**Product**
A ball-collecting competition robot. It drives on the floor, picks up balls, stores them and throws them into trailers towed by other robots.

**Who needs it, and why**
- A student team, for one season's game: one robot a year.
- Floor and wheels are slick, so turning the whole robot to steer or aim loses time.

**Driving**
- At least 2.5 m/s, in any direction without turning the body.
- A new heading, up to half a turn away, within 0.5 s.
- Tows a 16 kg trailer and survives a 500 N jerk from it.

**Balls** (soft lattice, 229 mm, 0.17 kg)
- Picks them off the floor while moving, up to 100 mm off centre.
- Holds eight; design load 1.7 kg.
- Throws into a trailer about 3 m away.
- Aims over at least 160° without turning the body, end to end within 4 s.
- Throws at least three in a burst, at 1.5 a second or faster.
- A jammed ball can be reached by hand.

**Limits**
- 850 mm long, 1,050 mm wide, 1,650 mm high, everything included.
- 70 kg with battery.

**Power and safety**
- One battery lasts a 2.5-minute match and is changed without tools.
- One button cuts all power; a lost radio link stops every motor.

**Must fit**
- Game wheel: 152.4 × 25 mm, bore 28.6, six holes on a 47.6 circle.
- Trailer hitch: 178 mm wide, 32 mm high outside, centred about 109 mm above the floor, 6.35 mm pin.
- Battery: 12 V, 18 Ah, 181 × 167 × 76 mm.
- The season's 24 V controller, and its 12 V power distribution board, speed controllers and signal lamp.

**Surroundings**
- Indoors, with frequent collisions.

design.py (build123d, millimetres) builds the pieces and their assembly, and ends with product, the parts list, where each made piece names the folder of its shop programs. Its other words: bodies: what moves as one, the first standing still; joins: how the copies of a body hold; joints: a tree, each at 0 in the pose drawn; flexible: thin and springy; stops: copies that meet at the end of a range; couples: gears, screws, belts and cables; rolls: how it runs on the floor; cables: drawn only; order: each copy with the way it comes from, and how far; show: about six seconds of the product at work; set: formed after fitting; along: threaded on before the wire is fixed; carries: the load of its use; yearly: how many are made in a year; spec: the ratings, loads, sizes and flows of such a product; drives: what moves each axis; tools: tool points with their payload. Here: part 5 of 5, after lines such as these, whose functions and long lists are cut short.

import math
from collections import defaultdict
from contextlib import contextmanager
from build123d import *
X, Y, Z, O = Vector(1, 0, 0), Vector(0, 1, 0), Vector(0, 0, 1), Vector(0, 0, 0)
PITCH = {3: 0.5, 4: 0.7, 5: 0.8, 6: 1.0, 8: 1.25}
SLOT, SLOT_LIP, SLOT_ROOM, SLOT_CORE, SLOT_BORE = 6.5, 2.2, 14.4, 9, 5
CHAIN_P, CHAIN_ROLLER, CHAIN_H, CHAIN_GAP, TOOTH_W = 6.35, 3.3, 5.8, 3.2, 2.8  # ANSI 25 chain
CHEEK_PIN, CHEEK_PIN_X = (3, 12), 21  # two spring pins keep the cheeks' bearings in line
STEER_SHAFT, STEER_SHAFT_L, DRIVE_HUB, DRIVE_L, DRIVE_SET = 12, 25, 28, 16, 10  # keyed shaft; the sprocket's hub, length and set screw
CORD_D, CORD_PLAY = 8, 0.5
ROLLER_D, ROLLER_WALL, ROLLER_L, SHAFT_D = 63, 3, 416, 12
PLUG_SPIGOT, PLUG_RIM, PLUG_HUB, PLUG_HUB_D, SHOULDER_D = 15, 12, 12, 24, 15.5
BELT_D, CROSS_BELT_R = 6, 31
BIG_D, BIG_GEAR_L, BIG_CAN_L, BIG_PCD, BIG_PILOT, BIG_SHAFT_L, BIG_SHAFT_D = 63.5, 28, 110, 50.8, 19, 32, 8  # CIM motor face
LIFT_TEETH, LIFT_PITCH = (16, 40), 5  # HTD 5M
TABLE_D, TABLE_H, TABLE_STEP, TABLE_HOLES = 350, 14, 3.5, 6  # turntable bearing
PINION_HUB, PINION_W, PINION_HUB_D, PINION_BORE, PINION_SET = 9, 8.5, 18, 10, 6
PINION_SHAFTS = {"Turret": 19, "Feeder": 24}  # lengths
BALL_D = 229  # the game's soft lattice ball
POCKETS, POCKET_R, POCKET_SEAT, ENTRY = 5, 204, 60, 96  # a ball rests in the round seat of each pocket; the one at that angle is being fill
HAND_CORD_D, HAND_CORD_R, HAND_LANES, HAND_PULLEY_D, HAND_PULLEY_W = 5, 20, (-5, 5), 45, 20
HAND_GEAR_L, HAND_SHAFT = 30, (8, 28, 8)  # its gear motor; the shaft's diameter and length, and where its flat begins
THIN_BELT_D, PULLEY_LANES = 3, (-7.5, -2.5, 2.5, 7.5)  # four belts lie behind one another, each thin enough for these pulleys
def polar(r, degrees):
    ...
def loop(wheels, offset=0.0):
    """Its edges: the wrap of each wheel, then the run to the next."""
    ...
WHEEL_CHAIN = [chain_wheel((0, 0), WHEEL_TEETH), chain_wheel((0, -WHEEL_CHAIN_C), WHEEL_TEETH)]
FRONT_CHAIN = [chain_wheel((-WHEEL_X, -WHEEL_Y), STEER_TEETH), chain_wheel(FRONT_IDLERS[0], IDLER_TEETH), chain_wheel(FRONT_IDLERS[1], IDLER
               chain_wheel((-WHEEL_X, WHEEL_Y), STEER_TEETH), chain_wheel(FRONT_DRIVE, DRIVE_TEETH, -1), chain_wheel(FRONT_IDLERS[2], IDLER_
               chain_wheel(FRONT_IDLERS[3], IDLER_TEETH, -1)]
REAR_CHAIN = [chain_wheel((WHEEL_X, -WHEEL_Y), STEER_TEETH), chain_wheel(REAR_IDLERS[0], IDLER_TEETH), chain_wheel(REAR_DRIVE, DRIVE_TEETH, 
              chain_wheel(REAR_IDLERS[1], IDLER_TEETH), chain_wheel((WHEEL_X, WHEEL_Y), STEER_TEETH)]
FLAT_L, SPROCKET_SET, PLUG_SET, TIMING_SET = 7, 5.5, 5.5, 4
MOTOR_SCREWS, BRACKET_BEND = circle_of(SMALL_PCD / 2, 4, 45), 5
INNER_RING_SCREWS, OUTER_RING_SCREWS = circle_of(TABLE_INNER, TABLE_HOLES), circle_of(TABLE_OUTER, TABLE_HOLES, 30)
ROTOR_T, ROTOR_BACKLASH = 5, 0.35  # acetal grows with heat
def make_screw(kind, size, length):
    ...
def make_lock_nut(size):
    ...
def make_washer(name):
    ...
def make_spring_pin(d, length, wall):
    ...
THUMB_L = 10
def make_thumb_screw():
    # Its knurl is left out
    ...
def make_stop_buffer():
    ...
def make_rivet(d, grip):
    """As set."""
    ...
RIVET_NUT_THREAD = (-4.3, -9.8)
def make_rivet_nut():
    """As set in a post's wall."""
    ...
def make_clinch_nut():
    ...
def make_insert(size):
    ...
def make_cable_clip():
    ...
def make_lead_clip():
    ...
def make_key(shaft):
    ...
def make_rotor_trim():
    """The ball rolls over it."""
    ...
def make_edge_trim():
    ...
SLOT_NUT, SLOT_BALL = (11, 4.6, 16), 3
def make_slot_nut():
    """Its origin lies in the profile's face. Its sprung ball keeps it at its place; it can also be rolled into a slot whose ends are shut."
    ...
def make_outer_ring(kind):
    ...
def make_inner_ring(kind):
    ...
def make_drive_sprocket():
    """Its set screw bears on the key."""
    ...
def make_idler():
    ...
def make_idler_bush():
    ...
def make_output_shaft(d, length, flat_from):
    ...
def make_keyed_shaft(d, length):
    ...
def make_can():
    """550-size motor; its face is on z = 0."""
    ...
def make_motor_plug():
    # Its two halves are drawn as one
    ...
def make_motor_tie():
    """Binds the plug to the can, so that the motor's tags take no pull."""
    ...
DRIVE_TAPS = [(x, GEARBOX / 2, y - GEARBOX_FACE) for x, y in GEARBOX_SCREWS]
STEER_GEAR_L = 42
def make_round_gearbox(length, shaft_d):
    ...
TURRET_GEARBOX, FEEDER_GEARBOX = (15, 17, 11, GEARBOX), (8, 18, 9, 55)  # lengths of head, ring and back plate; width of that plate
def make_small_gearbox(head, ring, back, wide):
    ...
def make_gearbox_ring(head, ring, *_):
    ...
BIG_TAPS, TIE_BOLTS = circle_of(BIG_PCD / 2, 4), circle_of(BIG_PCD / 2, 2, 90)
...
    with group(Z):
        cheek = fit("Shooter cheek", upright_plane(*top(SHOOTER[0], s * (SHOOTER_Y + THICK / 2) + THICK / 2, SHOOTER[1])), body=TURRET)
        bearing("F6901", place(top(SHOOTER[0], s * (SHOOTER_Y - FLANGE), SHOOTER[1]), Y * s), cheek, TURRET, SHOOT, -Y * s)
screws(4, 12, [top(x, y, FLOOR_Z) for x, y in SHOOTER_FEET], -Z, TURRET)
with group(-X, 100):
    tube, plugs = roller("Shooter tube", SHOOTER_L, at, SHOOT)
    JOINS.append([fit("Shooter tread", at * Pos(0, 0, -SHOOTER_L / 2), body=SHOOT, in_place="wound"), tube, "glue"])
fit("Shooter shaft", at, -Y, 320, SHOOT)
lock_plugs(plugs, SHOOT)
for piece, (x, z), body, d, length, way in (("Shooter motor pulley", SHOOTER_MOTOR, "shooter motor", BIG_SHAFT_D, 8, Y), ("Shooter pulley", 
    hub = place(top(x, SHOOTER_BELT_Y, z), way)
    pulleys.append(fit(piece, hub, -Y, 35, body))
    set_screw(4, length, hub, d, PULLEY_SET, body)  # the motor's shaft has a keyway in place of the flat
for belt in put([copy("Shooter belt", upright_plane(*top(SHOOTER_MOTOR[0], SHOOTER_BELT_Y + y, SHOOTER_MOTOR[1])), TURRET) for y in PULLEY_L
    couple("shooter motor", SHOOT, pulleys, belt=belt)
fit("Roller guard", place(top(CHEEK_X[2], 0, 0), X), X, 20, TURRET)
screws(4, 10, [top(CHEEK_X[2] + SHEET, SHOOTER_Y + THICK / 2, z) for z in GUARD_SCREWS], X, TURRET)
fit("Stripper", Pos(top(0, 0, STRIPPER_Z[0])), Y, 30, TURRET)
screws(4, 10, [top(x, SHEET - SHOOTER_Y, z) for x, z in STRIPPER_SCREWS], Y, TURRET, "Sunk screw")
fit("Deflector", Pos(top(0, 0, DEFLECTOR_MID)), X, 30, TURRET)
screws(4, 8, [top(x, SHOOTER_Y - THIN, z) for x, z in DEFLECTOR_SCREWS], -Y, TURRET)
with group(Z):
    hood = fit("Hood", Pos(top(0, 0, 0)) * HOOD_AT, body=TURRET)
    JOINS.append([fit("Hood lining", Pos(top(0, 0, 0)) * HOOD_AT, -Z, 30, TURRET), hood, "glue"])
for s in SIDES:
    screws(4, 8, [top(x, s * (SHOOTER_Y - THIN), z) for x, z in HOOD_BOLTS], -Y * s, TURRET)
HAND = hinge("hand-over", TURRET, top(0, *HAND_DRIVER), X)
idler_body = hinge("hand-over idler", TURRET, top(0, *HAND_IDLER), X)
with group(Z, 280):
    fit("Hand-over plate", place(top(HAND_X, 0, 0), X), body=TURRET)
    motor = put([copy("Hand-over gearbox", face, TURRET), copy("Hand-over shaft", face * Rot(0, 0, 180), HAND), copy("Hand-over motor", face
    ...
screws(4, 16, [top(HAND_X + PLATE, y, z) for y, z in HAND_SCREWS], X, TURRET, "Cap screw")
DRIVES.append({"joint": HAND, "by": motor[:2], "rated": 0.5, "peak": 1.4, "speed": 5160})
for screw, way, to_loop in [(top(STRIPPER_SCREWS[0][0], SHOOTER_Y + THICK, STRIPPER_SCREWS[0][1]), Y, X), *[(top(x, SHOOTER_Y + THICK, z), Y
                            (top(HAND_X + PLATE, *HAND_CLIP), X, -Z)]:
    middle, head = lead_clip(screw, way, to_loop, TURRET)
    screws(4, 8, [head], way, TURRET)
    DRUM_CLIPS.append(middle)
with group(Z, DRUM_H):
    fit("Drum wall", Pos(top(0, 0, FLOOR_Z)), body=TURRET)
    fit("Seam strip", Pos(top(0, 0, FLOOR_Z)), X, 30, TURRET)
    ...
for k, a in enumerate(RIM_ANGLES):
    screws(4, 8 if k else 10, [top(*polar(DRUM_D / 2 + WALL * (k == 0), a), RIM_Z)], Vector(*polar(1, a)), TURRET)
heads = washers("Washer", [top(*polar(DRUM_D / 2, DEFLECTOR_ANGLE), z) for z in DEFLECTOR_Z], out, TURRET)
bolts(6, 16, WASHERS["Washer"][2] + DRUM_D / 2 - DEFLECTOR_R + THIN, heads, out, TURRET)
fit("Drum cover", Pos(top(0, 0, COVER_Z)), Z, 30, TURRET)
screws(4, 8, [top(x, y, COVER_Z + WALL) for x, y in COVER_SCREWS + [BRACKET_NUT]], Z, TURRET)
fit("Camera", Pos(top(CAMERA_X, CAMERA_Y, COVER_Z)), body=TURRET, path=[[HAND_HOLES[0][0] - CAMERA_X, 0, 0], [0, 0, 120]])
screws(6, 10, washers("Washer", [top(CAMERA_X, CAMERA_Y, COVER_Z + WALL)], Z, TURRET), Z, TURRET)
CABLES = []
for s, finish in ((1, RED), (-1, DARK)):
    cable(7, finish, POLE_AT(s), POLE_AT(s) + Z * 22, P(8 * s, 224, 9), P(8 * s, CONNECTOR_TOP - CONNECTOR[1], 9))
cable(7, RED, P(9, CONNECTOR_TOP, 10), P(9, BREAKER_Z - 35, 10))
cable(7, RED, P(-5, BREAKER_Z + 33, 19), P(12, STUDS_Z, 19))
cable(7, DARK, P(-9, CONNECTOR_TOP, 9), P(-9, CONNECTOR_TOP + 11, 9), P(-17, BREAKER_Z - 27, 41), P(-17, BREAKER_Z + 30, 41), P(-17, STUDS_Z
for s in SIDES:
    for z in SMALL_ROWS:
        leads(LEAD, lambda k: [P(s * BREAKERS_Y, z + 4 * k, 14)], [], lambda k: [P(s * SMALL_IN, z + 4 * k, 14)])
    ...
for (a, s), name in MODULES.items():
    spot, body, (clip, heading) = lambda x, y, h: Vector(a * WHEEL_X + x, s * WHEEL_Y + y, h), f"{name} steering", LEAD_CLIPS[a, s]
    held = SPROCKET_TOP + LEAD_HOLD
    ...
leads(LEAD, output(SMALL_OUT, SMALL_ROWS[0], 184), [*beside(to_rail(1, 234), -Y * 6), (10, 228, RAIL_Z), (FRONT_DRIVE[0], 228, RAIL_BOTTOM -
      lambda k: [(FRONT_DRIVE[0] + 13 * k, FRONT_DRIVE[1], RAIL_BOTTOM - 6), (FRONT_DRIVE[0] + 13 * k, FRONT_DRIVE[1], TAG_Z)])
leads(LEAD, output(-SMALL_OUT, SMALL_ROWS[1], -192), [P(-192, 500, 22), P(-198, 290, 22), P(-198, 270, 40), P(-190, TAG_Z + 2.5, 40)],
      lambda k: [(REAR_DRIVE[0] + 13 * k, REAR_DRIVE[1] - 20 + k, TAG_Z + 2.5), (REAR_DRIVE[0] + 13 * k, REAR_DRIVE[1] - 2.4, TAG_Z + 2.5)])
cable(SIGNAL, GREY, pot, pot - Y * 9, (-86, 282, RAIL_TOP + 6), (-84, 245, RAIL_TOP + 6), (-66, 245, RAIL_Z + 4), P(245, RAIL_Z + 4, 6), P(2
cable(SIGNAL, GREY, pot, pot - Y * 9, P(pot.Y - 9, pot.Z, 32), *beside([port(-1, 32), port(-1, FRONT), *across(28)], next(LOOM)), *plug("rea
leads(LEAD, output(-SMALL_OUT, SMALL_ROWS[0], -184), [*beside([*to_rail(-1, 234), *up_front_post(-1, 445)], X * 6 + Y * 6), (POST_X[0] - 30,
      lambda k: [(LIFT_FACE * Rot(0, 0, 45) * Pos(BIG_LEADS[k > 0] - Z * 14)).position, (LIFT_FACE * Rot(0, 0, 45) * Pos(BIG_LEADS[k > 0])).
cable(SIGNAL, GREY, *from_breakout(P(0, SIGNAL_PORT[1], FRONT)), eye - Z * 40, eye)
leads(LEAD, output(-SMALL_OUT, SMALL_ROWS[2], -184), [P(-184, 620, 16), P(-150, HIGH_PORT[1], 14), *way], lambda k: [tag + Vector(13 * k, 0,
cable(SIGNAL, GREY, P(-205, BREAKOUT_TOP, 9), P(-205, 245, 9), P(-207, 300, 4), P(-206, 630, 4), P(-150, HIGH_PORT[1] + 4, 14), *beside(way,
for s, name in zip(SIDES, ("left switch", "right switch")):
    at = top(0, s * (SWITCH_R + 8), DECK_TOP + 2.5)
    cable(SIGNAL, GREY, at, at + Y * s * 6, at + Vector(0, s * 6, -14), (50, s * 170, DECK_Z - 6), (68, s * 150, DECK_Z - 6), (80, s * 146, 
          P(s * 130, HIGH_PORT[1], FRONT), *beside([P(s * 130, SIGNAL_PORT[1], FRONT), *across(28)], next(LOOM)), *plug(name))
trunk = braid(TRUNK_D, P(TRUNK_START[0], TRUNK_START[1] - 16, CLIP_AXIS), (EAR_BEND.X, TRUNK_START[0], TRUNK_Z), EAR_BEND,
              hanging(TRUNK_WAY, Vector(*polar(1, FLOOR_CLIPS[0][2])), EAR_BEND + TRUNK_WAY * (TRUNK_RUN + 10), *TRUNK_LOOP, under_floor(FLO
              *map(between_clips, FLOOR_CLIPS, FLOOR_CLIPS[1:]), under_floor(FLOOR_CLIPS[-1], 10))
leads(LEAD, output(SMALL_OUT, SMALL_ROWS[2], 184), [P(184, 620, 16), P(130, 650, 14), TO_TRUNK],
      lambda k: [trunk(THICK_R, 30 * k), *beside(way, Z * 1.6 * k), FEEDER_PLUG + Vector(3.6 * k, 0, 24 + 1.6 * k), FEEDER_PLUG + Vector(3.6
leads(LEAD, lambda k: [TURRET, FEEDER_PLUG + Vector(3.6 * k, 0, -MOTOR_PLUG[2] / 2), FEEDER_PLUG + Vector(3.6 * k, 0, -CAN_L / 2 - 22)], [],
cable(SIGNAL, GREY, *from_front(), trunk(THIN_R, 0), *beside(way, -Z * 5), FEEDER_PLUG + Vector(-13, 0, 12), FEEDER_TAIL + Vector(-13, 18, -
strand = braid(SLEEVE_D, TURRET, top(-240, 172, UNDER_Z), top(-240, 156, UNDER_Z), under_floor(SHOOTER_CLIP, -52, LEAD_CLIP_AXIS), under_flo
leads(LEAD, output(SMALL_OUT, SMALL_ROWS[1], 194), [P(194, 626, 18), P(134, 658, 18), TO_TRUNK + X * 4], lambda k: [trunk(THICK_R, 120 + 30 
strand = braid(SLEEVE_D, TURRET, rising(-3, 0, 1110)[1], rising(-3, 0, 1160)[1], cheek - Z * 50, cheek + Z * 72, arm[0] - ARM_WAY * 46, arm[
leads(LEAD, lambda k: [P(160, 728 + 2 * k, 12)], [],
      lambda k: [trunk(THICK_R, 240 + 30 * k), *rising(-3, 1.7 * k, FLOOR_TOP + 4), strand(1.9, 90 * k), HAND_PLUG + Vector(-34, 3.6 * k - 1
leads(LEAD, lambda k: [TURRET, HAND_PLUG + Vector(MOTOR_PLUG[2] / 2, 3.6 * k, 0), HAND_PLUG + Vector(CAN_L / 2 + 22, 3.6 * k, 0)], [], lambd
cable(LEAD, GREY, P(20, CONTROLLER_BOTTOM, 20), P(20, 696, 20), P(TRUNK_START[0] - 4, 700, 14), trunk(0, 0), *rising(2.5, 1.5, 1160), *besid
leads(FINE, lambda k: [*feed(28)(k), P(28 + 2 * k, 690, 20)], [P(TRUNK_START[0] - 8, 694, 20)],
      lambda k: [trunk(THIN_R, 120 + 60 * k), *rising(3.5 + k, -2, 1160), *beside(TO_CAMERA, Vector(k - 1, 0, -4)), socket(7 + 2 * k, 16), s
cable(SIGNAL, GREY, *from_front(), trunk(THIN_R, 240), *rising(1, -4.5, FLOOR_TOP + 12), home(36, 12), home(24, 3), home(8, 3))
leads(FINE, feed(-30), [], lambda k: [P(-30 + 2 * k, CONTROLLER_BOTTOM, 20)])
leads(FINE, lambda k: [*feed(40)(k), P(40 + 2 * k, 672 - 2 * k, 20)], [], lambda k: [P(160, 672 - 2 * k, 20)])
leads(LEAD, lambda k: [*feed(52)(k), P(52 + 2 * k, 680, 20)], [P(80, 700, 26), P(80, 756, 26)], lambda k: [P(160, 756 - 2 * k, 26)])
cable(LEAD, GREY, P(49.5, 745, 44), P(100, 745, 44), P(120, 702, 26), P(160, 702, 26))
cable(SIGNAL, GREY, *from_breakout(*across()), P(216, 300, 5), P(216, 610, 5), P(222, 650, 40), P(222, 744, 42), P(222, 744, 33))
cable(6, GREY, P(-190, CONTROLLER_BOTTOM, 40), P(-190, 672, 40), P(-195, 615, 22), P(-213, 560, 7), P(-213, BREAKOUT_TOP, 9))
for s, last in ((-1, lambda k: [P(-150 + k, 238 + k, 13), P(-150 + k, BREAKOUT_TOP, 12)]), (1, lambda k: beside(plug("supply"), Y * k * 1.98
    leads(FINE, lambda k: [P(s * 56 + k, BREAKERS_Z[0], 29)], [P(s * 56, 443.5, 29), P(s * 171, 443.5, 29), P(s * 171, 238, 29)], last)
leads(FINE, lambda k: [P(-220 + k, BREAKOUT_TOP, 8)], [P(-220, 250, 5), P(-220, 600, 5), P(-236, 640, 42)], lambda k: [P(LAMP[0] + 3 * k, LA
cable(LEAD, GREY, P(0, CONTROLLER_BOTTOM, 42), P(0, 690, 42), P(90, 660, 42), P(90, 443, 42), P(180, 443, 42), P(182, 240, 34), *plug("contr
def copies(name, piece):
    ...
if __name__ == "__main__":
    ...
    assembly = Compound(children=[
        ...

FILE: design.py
        *copies("Steering gearbox", make_round_gearbox(STEER_GEAR_L, STEER_SHAFT)),  # Steering gearbox
        *copies("Steering motor", make_can()),  # Steering motor
        *copies("Steering shaft", make_keyed_shaft(STEER_SHAFT, STEER_SHAFT_L)),  # Steering shaft
        *copies("Drive sprocket", make_drive_sprocket()),  # Drive sprocket
        *copies("Idler", make_idler()),  # Idler
        *copies("Idler bush", make_idler_bush()),  # Idler bush
        *copies("Potentiometer", make_potentiometer()),  # Potentiometer
        *copies("Potentiometer shaft", make_output_shaft(6, 24, 9)),  # Potentiometer shaft
        *copies("Potentiometer nut", make_panel_nut(9, 12, 2.2)),  # Potentiometer nut
        *copies("Bearing F6900 outer", make_outer_ring("F6900")),  # Bearing F6900 outer
        *copies("Bearing F6900 inner", make_inner_ring("F6900")),  # Bearing F6900 inner
        *copies("Bearing F6901 outer", make_outer_ring("F6901")),  # Bearing F6901 outer
        *copies("Bearing F6901 inner", make_inner_ring("F6901")),  # Bearing F6901 inner
        *copies("Bearing 6800 outer", make_outer_ring("6800")),  # Bearing 6800 outer
        *copies("Bearing 6800 inner", make_inner_ring("6800")),  # Bearing 6800 inner
        *copies("Elevator motor", make_big_motor(BIG_L, SHAFT_D)),  # Elevator motor
        *copies("Elevator motor shaft", make_output_shaft(SHAFT_D, BIG_SHAFT_L, 6)),  # Elevator motor shaft
        *copies("Shooter motor", make_big_motor(BIG_CAN_L, BIG_SHAFT_D)),  # Shooter motor
        *copies("Shooter motor shaft", make_output_shaft(BIG_SHAFT_D, BIG_SHAFT_L, 6)),  # Shooter motor shaft
        *copies("Turret gearbox", make_small_gearbox(*TURRET_GEARBOX)),  # Turret gearbox
        *copies("Turret gearbox ring", make_gearbox_ring(*TURRET_GEARBOX)),  # Turret gearbox ring
        *copies("Turret motor", make_can()),  # Turret motor
        *copies("Turret motor shaft", make_keyed_shaft(PINION_BORE, PINION_SHAFTS["Turret"])),  # Turret motor shaft
        *copies("Feeder gearbox", make_small_gearbox(*FEEDER_GEARBOX)),  # Feeder gearbox
        *copies("Feeder gearbox ring", make_gearbox_ring(*FEEDER_GEARBOX)),  # Feeder gearbox ring
        *copies("Feeder motor", make_can()),  # Feeder motor
        *copies("Feeder motor shaft", make_keyed_shaft(PINION_BORE, PINION_SHAFTS["Feeder"])),  # Feeder motor shaft
        *copies("Hand-over gearbox", make_round_gearbox(HAND_GEAR_L, HAND_SHAFT[0])),  # Hand-over gearbox
        *copies("Hand-over motor", make_can()),  # Hand-over motor
        *copies("Hand-over shaft", make_output_shaft(*HAND_SHAFT)),  # Hand-over shaft
        *copies("Motor pulley", make_timing_pulley(LIFT_TEETH[0])),  # Motor pulley
        *copies("Roller pulley", make_timing_pulley(LIFT_TEETH[1])),  # Roller pulley
        *copies("Timing belt", make_timing_belt()),  # Timing belt
        *copies("Front cord", make_round_belt(FRONT_CORD, CORD_D)),  # Front cord
        *copies("Rear cord", make_round_belt(REAR_CORD, CORD_D)),  # Rear cord
        *copies("Crossed belt", make_round_belt(CROSSED_BELT, BELT_D)),  # Crossed belt
        *copies("Shooter belt", make_round_belt(SHOOTER_BELT, THIN_BELT_D)),  # Shooter belt
        *copies("Hand-over cord", make_round_belt(HAND_CORD, HAND_CORD_D)),  # Hand-over cord
        *copies("Shooter tread", make_shooter_tread()),  # Shooter tread
        *copies("Hood lining", make_hood_lining()),  # Hood lining
        *copies("Turntable inner ring", make_turntable_inner()),  # Turntable inner ring
        *copies("Turntable outer ring", make_turntable_outer()),  # Turntable outer ring
        *copies("Limit switch", make_reed_switch()),  # Limit switch
        *copies("Home switch", make_reed_switch()),  # Home switch
        *copies("Photo-eye", make_photo_eye()),  # Photo-eye
        *copies("Magnet", make_magnet()),  # Magnet
        *copies("Grommet", make_grommet()),  # Grommet
        *copies("Edge trim", make_edge_trim()),  # Edge trim
        *copies("Rotor trim", make_rotor_trim()),  # Rotor trim
        *copies("Cable clip", make_cable_clip()),  # Cable clip
        *copies("Lead clip", make_lead_clip()),  # Lead clip
        *copies("Rivet nut", make_rivet_nut()),  # Rivet nut
        *copies("Clinch nut", make_clinch_nut()),  # Clinch nut
        *copies("Insert M3", make_insert(3)),  # Insert M3
        *copies("Insert M4", make_insert(4)),  # Insert M4
        *copies("Battery connector", make_battery_connector()),  # Battery connector
        *copies("Battery pad", make_battery_pad()),  # Battery pad
        *copies("Camera", make_camera()),  # Camera
        *copies("Battery", make_battery()),  # Battery
        *copies("Controller", make_controller()),  # Controller
        *copies("Relay", make_relay()),  # Relay
        *copies("Wireless bridge", make_wireless_bridge()),  # Wireless bridge
        *copies("Distribution board", make_distribution_board()),  # Distribution board
        *copies("Branch breakers", make_branch_breakers()),  # Branch breakers
        *copies("Small speed controller", make_small_speed_controller()),  # Small speed controller
        *copies("Large speed controller", make_large_speed_controller()),  # Large speed controller
        *copies("Main breaker", make_main_breaker()),  # Main breaker
        *copies("Digital breakout", make_digital_breakout()),  # Digital breakout
        *copies("Signal lamp", make_signal_lamp()),  # Signal lamp
        *copies("Signal lens", make_signal_lens()),  # Signal lens
        *copies("Signal lamp nut", make_panel_nut(22, 26, 4)),  # Signal lamp nut
        *copies("Board spacer", make_board_spacer()),  # Board spacer
        *copies("Slot nut", make_slot_nut()),  # Slot nut
        *copies("Washer", make_washer("Washer")),  # Washer
        *copies("Washer M5", make_washer("Washer M5")),  # Washer M5
        *copies("Large washer", make_washer("Large washer")),  # Large washer
        *copies("Cheek pin", make_spring_pin(*CHEEK_PIN, 0.6)),  # Cheek pin
        *copies("Key 3", make_key(PINION_BORE)),  # Key 3
        *copies("Key 4", make_key(STEER_SHAFT)),  # Key 4
        *copies("Thumb screw", make_thumb_screw()),  # Thumb screw
        *copies("Stop buffer", make_stop_buffer()),  # Stop buffer
        *copies("Terminal boot", make_terminal_boot()),  # Terminal boot
        *copies("Motor plug", make_motor_plug()),  # Motor plug
        *copies("Motor tie", make_motor_tie()),  # Motor tie
        *copies("Button screw M3x8", make_screw("Button screw", 3, 8)),  # Button screw M3x8
        *copies("Button screw M3x10", make_screw("Button screw", 3, 10)),  # Button screw M3x10
        *copies("Button screw M3x12", make_screw("Button screw", 3, 12)),  # Button screw M3x12
        *copies("Button screw M3x20", make_screw("Button screw", 3, 20)),  # Button screw M3x20
        *copies("Button screw M4x8", make_screw("Button screw", 4, 8)),  # Button screw M4x8
        *copies("Button screw M4x10", make_screw("Button screw", 4, 10)),  # Button screw M4x10
        *copies("Button screw M4x12", make_screw("Button screw", 4, 12)),  # Button screw M4x12
        *copies("Button screw M4x16", make_screw("Button screw", 4, 16)),  # Button screw M4x16
        *copies("Button screw M5x8", make_screw("Button screw", 5, 8)),  # Button screw M5x8
        *copies("Button screw M5x10", make_screw("Button screw", 5, 10)),  # Button screw M5x10
        *copies("Button screw M5x12", make_screw("Button screw", 5, 12)),  # Button screw M5x12
        *copies("Button screw M5x16", make_screw("Button screw", 5, 16)),  # Button screw M5x16
        *copies("Button screw M5x20", make_screw("Button screw", 5, 20)),  # Button screw M5x20
        *copies("Button screw M5x35", make_screw("Button screw", 5, 35)),  # Button screw M5x35
        *copies("Button screw M5x40", make_screw("Button screw", 5, 40)),  # Button screw M5x40
        *copies("Button screw M5x50", make_screw("Button screw", 5, 50)),  # Button screw M5x50
        *copies("Button screw M6x10", make_screw("Button screw", 6, 10)),  # Button screw M6x10
        *copies("Button screw M6x16", make_screw("Button screw", 6, 16)),  # Button screw M6x16
        *copies("Button screw M6x20", make_screw("Button screw", 6, 20)),  # Button screw M6x20
        *copies("Button screw M6x30", make_screw("Button screw", 6, 30)),  # Button screw M6x30
        *copies("Button screw M8x35", make_screw("Button screw", 8, 35)),  # Button screw M8x35
        *copies("Cap screw M4x14", make_screw("Cap screw", 4, 14)),  # Cap screw M4x14
        *copies("Cap screw M4x16", make_screw("Cap screw", 4, 16)),  # Cap screw M4x16
        *copies("Cap screw M5x12", make_screw("Cap screw", 5, 12)),  # Cap screw M5x12
        *copies("Cap screw M5x20", make_screw("Cap screw", 5, 20)),  # Cap screw M5x20
        *copies("Cap screw M5x25", make_screw("Cap screw", 5, 25)),  # Cap screw M5x25
        *copies("Cap screw M5x35", make_screw("Cap screw", 5, 35)),  # Cap screw M5x35
        *copies("Cap screw M5x50", make_screw("Cap screw", 5, 50)),  # Cap screw M5x50
        *copies("Cap screw M6x35", make_screw("Cap screw", 6, 35)),  # Cap screw M6x35
        *copies("Lock nut M4", make_lock_nut(4)),  # Lock nut M4
        *copies("Lock nut M5", make_lock_nut(5)),  # Lock nut M5
        *copies("Lock nut M6", make_lock_nut(6)),  # Lock nut M6
        *copies("Lock nut M8", make_lock_nut(8)),  # Lock nut M8
        *copies("Rivet 4 grip 3.6", make_rivet(4, 3.6)),  # Rivet 4 grip 3.6
        *copies("Rivet 4 grip 3.72", make_rivet(4, 3.72)),  # Rivet 4 grip 3.72
        *copies("Rivet 4 grip 4", make_rivet(4, 4)),  # Rivet 4 grip 4
        *copies("Rivet 4 grip 5.5", make_rivet(4, 5.5)),  # Rivet 4 grip 5.5
        *copies("Rivet 4 grip 6", make_rivet(4, 6)),  # Rivet 4 grip 6
        *copies("Rivet 4 grip 7.6", make_rivet(4, 7.6)),  # Rivet 4 grip 7.6
        *copies("Rivet 4 grip 11.6", make_rivet(4, 11.6)),  # Rivet 4 grip 11.6
        *copies("Rivet 4.8 grip 4.6", make_rivet(4.8, 4.6)),  # Rivet 4.8 grip 4.6
        *copies("Rivet 4.8 grip 7.6", make_rivet(4.8, 7.6)),  # Rivet 4.8 grip 7.6
        *copies("Set screw M3x5", make_screw("Set screw", 3, 5)),  # Set screw M3x5
        *copies("Set screw M3x6", make_screw("Set screw", 3, 6)),  # Set screw M3x6
        *copies("Set screw M4x4", make_screw("Set screw", 4, 4)),  # Set screw M4x4
        *copies("Set screw M4x6", make_screw("Set screw", 4, 6)),  # Set screw M4x6
        *copies("Set screw M4x8", make_screw("Set screw", 4, 8)),  # Set screw M4x8
        *copies("Set screw M5x6", make_screw("Set screw", 5, 6)),  # Set screw M5x6
        *copies("Set screw M5x8", make_screw("Set screw", 5, 8)),  # Set screw M5x8
        *copies("Set screw M5x10", make_screw("Set screw", 5, 10)),  # Set screw M5x10
        *copies("Sunk screw M4x10", make_screw("Sunk screw", 4, 10)),  # Sunk screw M4x10
        *copies("Sunk screw M4x16", make_screw("Sunk screw", 4, 16)),  # Sunk screw M4x16
    ])

AL_6061, AL_5052, AL_6063, ACETAL, SHAFT_STEEL = "aluminium 6061-T6", "aluminium 5052-H32", "aluminium 6063-T6", "acetal (POM)", "steel C45"
BRIGHT, BLACK = "aluminium", "black anodised"
KIT_WHEEL = "wheel 152.4 x 25, six spokes, slick acetal tread"
GUIDE_UNIT = "V-groove guide wheel 30 x 11, on a double-row ball bearing and bush, bore 8"
IDLER_UNIT = "idler sprocket ANSI 25, 16 teeth, on a ball bearing, bore 6"
TABLE_UNIT = "turntable ball bearing 290 x 350 x 14, aluminium"
DRIVE_UNIT = "planetary gear motor RS-550, 48:1, 12 V, 11 A, 2 N m, with encoder"
STEER_UNIT = "planetary gear motor RS-550, 100:1, 12 V, 11 A, 4.2 N m, 12 mm keyed shaft"
TURRET_UNIT = "planetary gear motor RS-555, 45:1, 12 V, 5 A, 2 N m, 6 N m at stall, 10 mm keyed shaft, with encoder"
FEEDER_UNIT = "planetary gear motor RS-555, 16:1, 12 V, 5 A, 0.75 N m, 10 mm keyed shaft, with encoder"
HAND_UNIT = "planetary gear motor RS-555, 9:1, 12 V, 5 A, 0.5 N m, 8 mm shaft"
ELEVATOR_UNIT = "planetary gear motor CIM, 3.67:1, 12 V, 25 A, 1.25 N m"
SHOOTER_UNIT = "DC motor CIM, 12 V, 25 A, 0.4 N m, 5310 rpm"
POT_UNIT = "ten-turn potentiometer 10 k, 6 mm shaft"
POWER_UNIT = "power distribution board 12 V, with 20, 30 and 40 A breakers and 24, 12 and 5 V supplies"
BREAKOUT_UNIT = "digital breakout board, 12 V, 10 PWM, 14 inputs, relay and lamp outputs"
LAMP_UNIT = "signal lamp 22 mm, LED, 12 V, amber"


def made(folder, material, finish):
    return {"folder": folder, "material": material, "finish": finish}


def bought(name, material, finish, grams, threads=None):
    return {"bought": name, "material": material, "finish": finish, "grams": grams, **({"threads": threads} if threads else {})}


def taps(size, mouths, run):
    return [{"male": False, "d": size, "pitch": PITCH[size], "from": list(Vector(p)), "to": list(Vector(p) + run)} for p in mouths]


def loop_length(wheels):
    return sum(e.length for e in loop(wheels))


def round_belt(wheels, d, stretch):
    """Welded in place from cord, shorter than it sits."""
    return f"round drive belt {d} mm, endless, {loop_length(wheels) / (1 + stretch):.0f} long"


def roller_chain(wheels):
    return f"roller chain ANSI 25, {loop_length(wheels) / CHAIN_P:.0f} pitches"


product = {
    "name": "Swerve-drive ball robot with cord elevator and turret drum",
    "yearly": 1,  # a student team builds one for each season's game
    "pieces": {
        "Side rail": made("side_rail", AL_6063, BLACK),
        "Rear rail": made("rear_rail", AL_6063, BLACK),
        "Front rail": made("front_rail", AL_6063, BLACK),
        "Cross beam": made("cross_beam", AL_6063, BLACK),
        "Riser": made("riser", AL_6063, BLACK),
        "Upright": made("upright", AL_6063, BLACK),
        "Corner bracket": made("corner_bracket", AL_6063, BLACK),
        "Upright bracket": made("upright_bracket", AL_6063, BRIGHT),
        "Hitch spacer": made("hitch_spacer", AL_6063, BRIGHT),
        "Hitch": made("hitch", AL_6063, BRIGHT),
        "Feeder rib": made("feeder_rib", AL_5052, BRIGHT),
        "Module plate": made("module_plate", AL_6061, BRIGHT),
        "Steering disc": made("steering_disc", AL_6061, BRIGHT),
        "Fork cheek": made("fork_cheek", AL_6061, BRIGHT),
        "Standoff": made("standoff", AL_6061, BRIGHT),
        "Wheel hub": made("wheel_hub", AL_6061, BRIGHT),
        "Steering sprocket": made("steering_sprocket", "aluminium 7075-T6", BLACK),
        "Lead bracket": made("lead_bracket", AL_6063, BRIGHT),
        "Axle": made("axle", SHAFT_STEEL, "steel"),
        "Steering bracket": made("steering_bracket", AL_5052, BRIGHT),
        "Rear steering plate": made("rear_steering_plate", AL_5052, BRIGHT),
        "Steering base": made("steering_base", AL_6061, BRIGHT),
        "Pillar": made("pillar", AL_6061, BRIGHT),
        "Idler spacer": made("idler_spacer", AL_6061, BRIGHT),
        "Motor gear": made("motor_gear", ACETAL, "black plastic"),
        "Sensor gear": made("sensor_gear", AL_6061, BLACK),
        "Front post": made("front_post", AL_6063, BRIGHT),
        "Rear post": made("rear_post", AL_6063, BRIGHT),
        "Front upper post": made("front_upper_post", AL_6063, BRIGHT),
        "Rear upper post": made("rear_upper_post", AL_6063, BRIGHT),
        "Deck angle": made("deck_angle", AL_6063, BRIGHT),
        "Side brace": made("side_brace", AL_5052, BRIGHT),
        "Front foot": made("front_foot", AL_5052, BRIGHT),
        "Rear foot": made("rear_foot", AL_5052, BRIGHT),
        "Splice plate": made("splice_plate", AL_6061, BRIGHT),
        "Knee brace": made("knee_brace", AL_6061, BRIGHT),
        "Top plate": made("top_plate", AL_6061, BRIGHT),
        "Post plug": made("post_plug", AL_6061, BRIGHT),
        "Tall nose plate": made("tall_nose_plate", AL_6061, BRIGHT),
        "Short nose plate": made("short_nose_plate", AL_6061, BRIGHT),
        "Motor plate": made("motor_plate", AL_6061, BRIGHT),
        "Nose bracket": made("nose_bracket", AL_6063, BLACK),
        "Intake guide": made("intake_guide", AL_5052, BRIGHT),
        "Nose bar": made("nose_bar", AL_6061, BLACK),
        "Cord comb": made("cord_comb", AL_6061, BLACK),
        "Rear comb": made("rear_comb", AL_6061, BLACK),
        "Roller tube": made("roller_tube", "ABS", "white plastic"),
        "Roller plug": made("roller_plug", AL_6061, BRIGHT),
        "Roller spacer": made("roller_spacer", AL_6061, BRIGHT),
        "Roller shaft": made("roller_shaft", SHAFT_STEEL, "steel"),
        "Front top roller": made("front_top_roller", AL_6061, BRIGHT),
        "Rear top roller": made("rear_top_roller", AL_6061, BRIGHT),
        "Top spacer": made("top_spacer", AL_6061, BRIGHT),
        "Cord keeper": made("cord_keeper", AL_6061, BRIGHT),
        "Front top axle": made("front_top_axle", SHAFT_STEEL, "steel"),
        "Rear top axle": made("rear_top_axle", SHAFT_STEEL, "steel"),
        "Deck": made("deck", AL_6061, BRIGHT),
        "Ring gear": made("ring_gear", AL_6061, BLACK),
        "Pinion": made("pinion", "steel C45", "steel"),
        "Drum floor": made("drum_floor", AL_6061, BRIGHT),
        "Rim clip": made("rim_clip", AL_6063, BRIGHT),
        "Drum wall": made("drum_wall", AL_5052, BRIGHT),
        "Seam strip": made("seam_strip", AL_5052, BRIGHT),
        "Feeder rotor": made("feeder_rotor", ACETAL, "white plastic"),
        "Deflector": made("deflector", AL_5052, BRIGHT),
        "Hand-over plate": made("hand_over_plate", AL_6061, BRIGHT),
        "Hand-over pulley": made("hand_over_pulley", AL_6061, BRIGHT),
        "Hand-over idler": made("hand_over_idler", AL_6061, BRIGHT),
        "Idler stud": made("idler_stud", SHAFT_STEEL, "steel"),
        "Stud spacer": made("stud_spacer", AL_6061, BRIGHT),
        "Roller guard": made("roller_guard", AL_6061, BRIGHT),
        "Stripper": made("stripper", AL_5052, BRIGHT),
        "Drum cover": made("drum_cover", AL_5052, BRIGHT),
        "Clamp saddle": made("clamp_saddle", AL_6061, BRIGHT),
        "Clamp cap": made("clamp_cap", AL_6061, BRIGHT),
        "Shooter cheek": made("shooter_cheek", AL_6061, BRIGHT),
        "Shooter tube": made("shooter_tube", "ABS", "white plastic"),
        "Shooter shaft": made("shooter_shaft", SHAFT_STEEL, "steel"),
        "Shooter pulley": made("shooter_pulley", AL_6061, BRIGHT),
        "Shooter motor pulley": made("shooter_motor_pulley", AL_6061, BRIGHT),
        "Hood": made("hood", AL_5052, BRIGHT),
        "Camera bracket": made("camera_bracket", AL_5052, BRIGHT),
        "Panel": made("panel", "PC", "white plastic"),
        "Battery tray": made("battery_tray", AL_5052, BRIGHT),
        "Battery strap": made("battery_strap", AL_5052, BRIGHT),
        "Sensor board": made("sensor_board", "FR4", "green"),
        "Wheel": bought(KIT_WHEEL, "polycarbonate", "black plastic", 150),
        "Tread": bought(KIT_WHEEL, "acetal", "white plastic", 120),
        "Guide wheel": bought(GUIDE_UNIT, "steel", "blackened steel", 32),
        "Guide bush": bought(GUIDE_UNIT, "steel", "blackened steel", 22),
        "Drive gearbox": bought(DRIVE_UNIT, "aluminium and steel", "dark grey paint", 270, taps(4, DRIVE_TAPS, -Y * 8)),
        "Drive motor": bought(DRIVE_UNIT, "steel", "white paint", 220),
        "Drive shaft": bought(DRIVE_UNIT, "steel", "steel", 16),
        "Wheel sprocket": bought("sprocket ANSI 25, 18 teeth, bore 10, with hub", "steel", "steel", 45, taps(5, [(13, 0, SPROCKET_SET)], -X * 8)),
        "Wheel chain": bought(roller_chain(WHEEL_CHAIN), "steel", "blackened steel", 50),
        "Front steering chain": bought(roller_chain(FRONT_CHAIN), "steel", "blackened steel", 390),
        "Rear steering chain": bought(roller_chain(REAR_CHAIN), "steel", "blackened steel", 255),
        "Steering gearbox": bought(STEER_UNIT, "steel", "steel", 250, taps(4, MOTOR_SCREWS, -Z * 8)),
        "Steering motor": bought(STEER_UNIT, "steel", "white paint", 220),
        "Steering shaft": bought(STEER_UNIT, "steel", "steel", 30),
        "Drive sprocket": bought("sprocket ANSI 25, 24 teeth, bore 12 with keyway, hub 28 x 16", "steel", "blackened steel", 95, taps(4, [(DRIVE_HUB / 2, 0, DRIVE_SET)], -X * 6)),
        "Idler": bought(IDLER_UNIT, "steel", "blackened steel", 24),
        "Idler bush": bought(IDLER_UNIT, "steel", "steel", 7),
        "Potentiometer": bought(POT_UNIT, "plastic", "#1fb0ee plastic", 17, [{"male": True, "d": 9, "pitch": 0.75, "from": [0, 0, 0], "to": [0, 0, 7]}]),
        "Potentiometer shaft": bought(POT_UNIT, "steel", "steel", 6),
        "Potentiometer nut": bought("panel nut M9 x 0.75", "steel", "zinc steel", 1, [{"male": False, "d": 9, "pitch": 0.75, "from": [0, 0, 0], "to": [0, 0, 2.2]}]),
        "Bearing F6900 outer": bought("flanged ball bearing F6900-ZZ, 10 x 22 x 6", "bearing steel", "steel", 8),
        "Bearing F6900 inner": bought("flanged ball bearing F6900-ZZ, 10 x 22 x 6", "bearing steel", "steel", 3),
        "Bearing F6901 outer": bought("flanged ball bearing F6901-ZZ, 12 x 24 x 6", "bearing steel", "steel", 9),
        "Bearing F6901 inner": bought("flanged ball bearing F6901-ZZ, 12 x 24 x 6", "bearing steel", "steel", 4),
        "Bearing 6800 outer": bought("ball bearing 61800-2Z, 10 x 19 x 5", "bearing steel", "steel", 4),
        "Bearing 6800 inner": bought("ball bearing 61800-2Z, 10 x 19 x 5", "bearing steel", "steel", 2),
        "Elevator motor": bought(ELEVATOR_UNIT, "steel", "white paint", 1520, taps(5, BIG_TAPS, -Z * 10)),
        "Elevator motor shaft": bought(ELEVATOR_UNIT, "steel", "steel", 35),
        "Shooter motor": bought(SHOOTER_UNIT, "steel", "white paint", 1260, taps(5, BIG_TAPS, -Z * 10)),
        "Shooter motor shaft": bought(SHOOTER_UNIT, "steel", "steel", 16),
        "Turret gearbox": bought(TURRET_UNIT, "aluminium and steel", "blackened steel", 150, taps(4, MOTOR_SCREWS, -Z * 7)),
        "Turret gearbox ring": bought(TURRET_UNIT, "steel", "#b4a8dc paint", 55),
        "Turret motor": bought(TURRET_UNIT, "steel", "white paint", 220),
        "Turret motor shaft": bought(TURRET_UNIT, "steel", "steel", 18),
        "Feeder gearbox": bought(FEEDER_UNIT, "aluminium and steel", "blackened steel", 150, taps(4, MOTOR_SCREWS, -Z * 7)),
        "Feeder gearbox ring": bought(FEEDER_UNIT, "steel", "#b4a8dc paint", 55),
        "Feeder motor": bought(FEEDER_UNIT, "steel", "white paint", 220),
        "Feeder motor shaft": bought(FEEDER_UNIT, "steel", "steel", 21),
        "Hand-over gearbox": bought(HAND_UNIT, "steel", "steel", 170, taps(4, MOTOR_SCREWS, -Z * 8)),
        "Hand-over motor": bought(HAND_UNIT, "steel", "white paint", 220),
        "Hand-over shaft": bought(HAND_UNIT, "steel", "steel", 15),
        "Motor pulley": bought("timing pulley HTD 5M, 16 teeth, 9 mm belt, bore 12", "aluminium", BRIGHT, 20, taps(4, [(PLUG_HUB_D / 2, 0, TIMING_SET)], -X * 6)),
        "Roller pulley": bought("timing pulley HTD 5M, 40 teeth, 9 mm belt, bore 12", "aluminium", BRIGHT, 100, taps(4, [(PLUG_HUB_D / 2, 0, TIMING_SET)], -X * 6)),
        "Timing belt": bought("timing belt HTD 5M, 9 wide, endless, 365 long, 73 teeth", "rubber", "black rubber", 12),
        "Front cord": bought(round_belt(FRONT_CORD, CORD_D, 0.03), "TPU", "#a8a8a0 plastic", 108),
        "Rear cord": bought(round_belt(REAR_CORD, CORD_D, 0.03), "TPU", "#a8a8a0 plastic", 128),
        "Crossed belt": bought(round_belt(CROSSED_BELT, BELT_D, 0.06), "TPU", "#e4e86a plastic", 25),
        "Shooter belt": bought(round_belt(SHOOTER_BELT, THIN_BELT_D, 0.08), "TPU", "#e4e86a plastic", 2.3),
        "Hand-over cord": bought(round_belt(HAND_CORD, HAND_CORD_D, 0.08), "TPU", "#a8a8a0 plastic", 11),
        "Shooter tread": bought("rough-top belting, 2 mm", "rubber", "black rubber", 90),
        "Hood lining": bought("rough-top belting, 2 mm, 140 wide", "rubber", "black rubber", 32),
        "Turntable inner ring": bought(TABLE_UNIT, "aluminium", BRIGHT, 430),
        "Turntable outer ring": bought(TABLE_UNIT, "aluminium", BRIGHT, 470, taps(4, [(x, y, TABLE_H) for x, y in OUTER_RING_SCREWS], -Z * TABLE_RING)),
        "Limit switch": bought("reed switch, flange type, 0.5 A", "plastic", "white plastic", 5),
        "Home switch": bought("reed switch, flange type, 0.5 A", "plastic", "white plastic", 5),
        "Photo-eye": bought("diffuse photoelectric sensor, 5 V, range 30 to 150 mm", "plastic", "black plastic", 8),
        "Magnet": {"bought": "MAGNET 10x3"},
        "Grommet": {**bought("rubber grommet for a 20 mm hole, 20 x 15, 3 mm panel", "rubber", "black rubber", 2), "flexible": True},
        "Edge trim": bought("rubber edge trim for 2.5 mm sheet", "rubber", "black rubber", 1),
        "Rotor trim": bought("rubber edge trim for 5 mm plate", "rubber", "black rubber", 28),
        "Cable clip": bought("nylon P-clip 13 mm, 12 wide, M5, black", "pa6", "black plastic", 1.4),
        "Lead clip": bought("nylon P-clip 8 mm, 10 wide, M4, black", "pa6", "black plastic", 0.8),
        "Rivet nut": {**bought("steel rivet nut M5, head 10, hole 7, as set in 1.6 mm", "mild steel", "zinc steel", 2, taps(5, [Z * RIVET_NUT_THREAD[0]], Z * (RIVET_NUT_THREAD[1] - RIVET_NUT_THREAD[0]))), "set": True},
        "Clinch nut": {"bought": "CLINCH M4"},
        "Insert M3": {"bought": "INSERT M3x5"},
        "Insert M4": {"bought": "INSERT M4x6"},
        "Battery connector": bought("battery connector SB50, two poles, keyed, 120 A", "polycarbonate", "#c0281e plastic", 75),
        "Battery pad": bought("self-adhesive rubber strip 25 x 3", "rubber", "black rubber", 14),
        "Camera": bought("network camera 5 V 2.5 W, with stand", "plastic", "black plastic", 180, taps(6, [(0, 0)], -Z * 12)),
        "Battery": bought("sealed lead battery 12 V 18 Ah", "ABS and lead", "light grey plastic", 5800),
        "Controller": bought("real-time controller cRIO-FRC, 24 V 20 W, with analogue and digital modules", "aluminium", "#b9b9ac paint", 1900),
        "Relay": bought("relay module Spike, reversing, 12 V 20 A", "plastic", "black plastic", 60),
        "Wireless bridge": bought("wireless bridge 12 V 6 W", "plastic", "black plastic", 170),
        "Distribution board": bought(POWER_UNIT, "plastic", "#1fb0ee plastic", 480),
        "Branch breakers": bought(POWER_UNIT, "plastic", "#240808 plastic", 330),
        "Small speed controller": bought("speed controller Victor 884, 12 V 40 A, with fan", "plastic", "black plastic", 115),
        "Large speed controller": bought("speed controller Jaguar, 12 V 40 A, with fan", "plastic", "#e6dccd plastic", 190),
        "Main breaker": bought("main breaker 120 A, with stop button", "plastic", "black plastic", 130),
        "Digital breakout": bought(BREAKOUT_UNIT, "plastic", "#1fb0ee plastic", 130),
        "Signal lamp": bought(LAMP_UNIT, "plastic", "#e6dccd plastic", 45, [{"male": True, "d": 22, "pitch": 1.5, "from": [0, 0, 0], "to": [0, 0, -20]}]),
        "Signal lens": bought(LAMP_UNIT, "polycarbonate", "#f2ea1c plastic", 10),
        "Signal lamp nut": bought("panel nut M22 x 1.5, plastic", "plastic", "#e6dccd plastic", 2, [{"male": False, "d": 22, "pitch": 1.5, "from": [0, 0, 0], "to": [0, 0, 4]}]),
        "Board spacer": bought("spacer sleeve 6 x 3.2 x 6, nylon", "nylon", "white plastic", 0.2),
        "Slot nut": bought("T-slot nut for 25-series profile, M5, roll-in, with spring ball", "steel", "zinc steel", 5, taps(5, [(0, 0, -0.5)], Z * (0.5 - SLOT_LIP - SLOT_NUT[1]))),
        "Washer": {"bought": "ISO7089 M6"},
        "Washer M5": {"bought": "ISO7089 M5"},
        "Large washer": bought("large or penny washer ISO7093 M5, 15 x 1, zinc steel", "mild steel", "zinc steel", 1.21),
        "Cheek pin": {**bought("slotted spring pin ISO 8752 3 x 12, heavy duty, 6.32 kN", "spring steel", "oiled spring steel", 0.393), "flexible": True},
        "Key 3": bought("parallel key DIN6885 A 3 x 3 x 16, steel C45", "steel C45", "steel", 1.08),
        "Key 4": bought("parallel key DIN6885 A 4 x 4 x 16, steel C45", "steel C45", "steel", 1.9),
        "Thumb screw": bought("knurled thumb screw M4 x 10, with collar, head 16 x 9.5", "stainless steel 303", "steel", 8.5, [{"male": True, "d": 4, "pitch": PITCH[4], "from": [0, 0, 0], "to": [0, 0, -THUMB_L]}]),
        "Stop buffer": bought("rubber buffer 25 x 11, on a steel bush, for M5", "rubber", "black rubber", 8),
        "Terminal boot": bought("insulating boot for a battery terminal", "rubber", "black rubber", 2),
        "Motor plug": bought("plug pair XT60, two poles, keyed, 60 A", "pa6", "#e8c020 plastic", 7),
        "Motor tie": bought("cable tie 4.8 x 200", "pa6", "black plastic", 1.2),

        **FASTENERS},
    "bodies": dict(BODIES),
    "joins": JOINS,
    "joints": JOINTS,
    "stops": STOPS,
    "couples": COUPLES,
    "drives": DRIVES,
    "rolls": {"along": [-1, 0, 0], "wheels": ROLLING},
    # The weight of eight balls, and a quarter more: four lie in the rotor's pockets, four wait between the cords
    "tools": [{"on": "Feeder rotor-1", "at": list(top(*polar(POCKET_R, ENTRY), ROTOR_Z + ROTOR_T + BALL_D / 2)), "payload_kg": 1.7}],
    "carries": [{"on": ["Feeder rotor-1"], "newtons": 17}, {"on": ["Hitch-1"], "newtons": 500, "way": [1, 0, 0]}],  # the balls; a jerk of the trailer
    "cables": CABLES,
    "order": STEPS[0],
    "show": [{"move": {"roll": 600, "front roller": -1440, "hand-over": 2160}, "seconds": 2},
             {"move": {"front left steering": 90, "rear left steering": -90, "turret": -80, "feeder": -72}, "seconds": 1.5},
             {"move": {"turret": -20, "front roller": -2520, "hand-over": 3960}, "seconds": 1},
             {"move": {"turret": 55, "feeder": 144, "shooter": 1800}, "seconds": 2},
             {"move": {"front left steering": 0, "rear left steering": 0, "turret": 0, "feeder": 288, "shooter": 3240}, "seconds": 1.5}],
    "spec": {"grams": 56000, "size": [749, 920, 1479], "volts": 12},
}
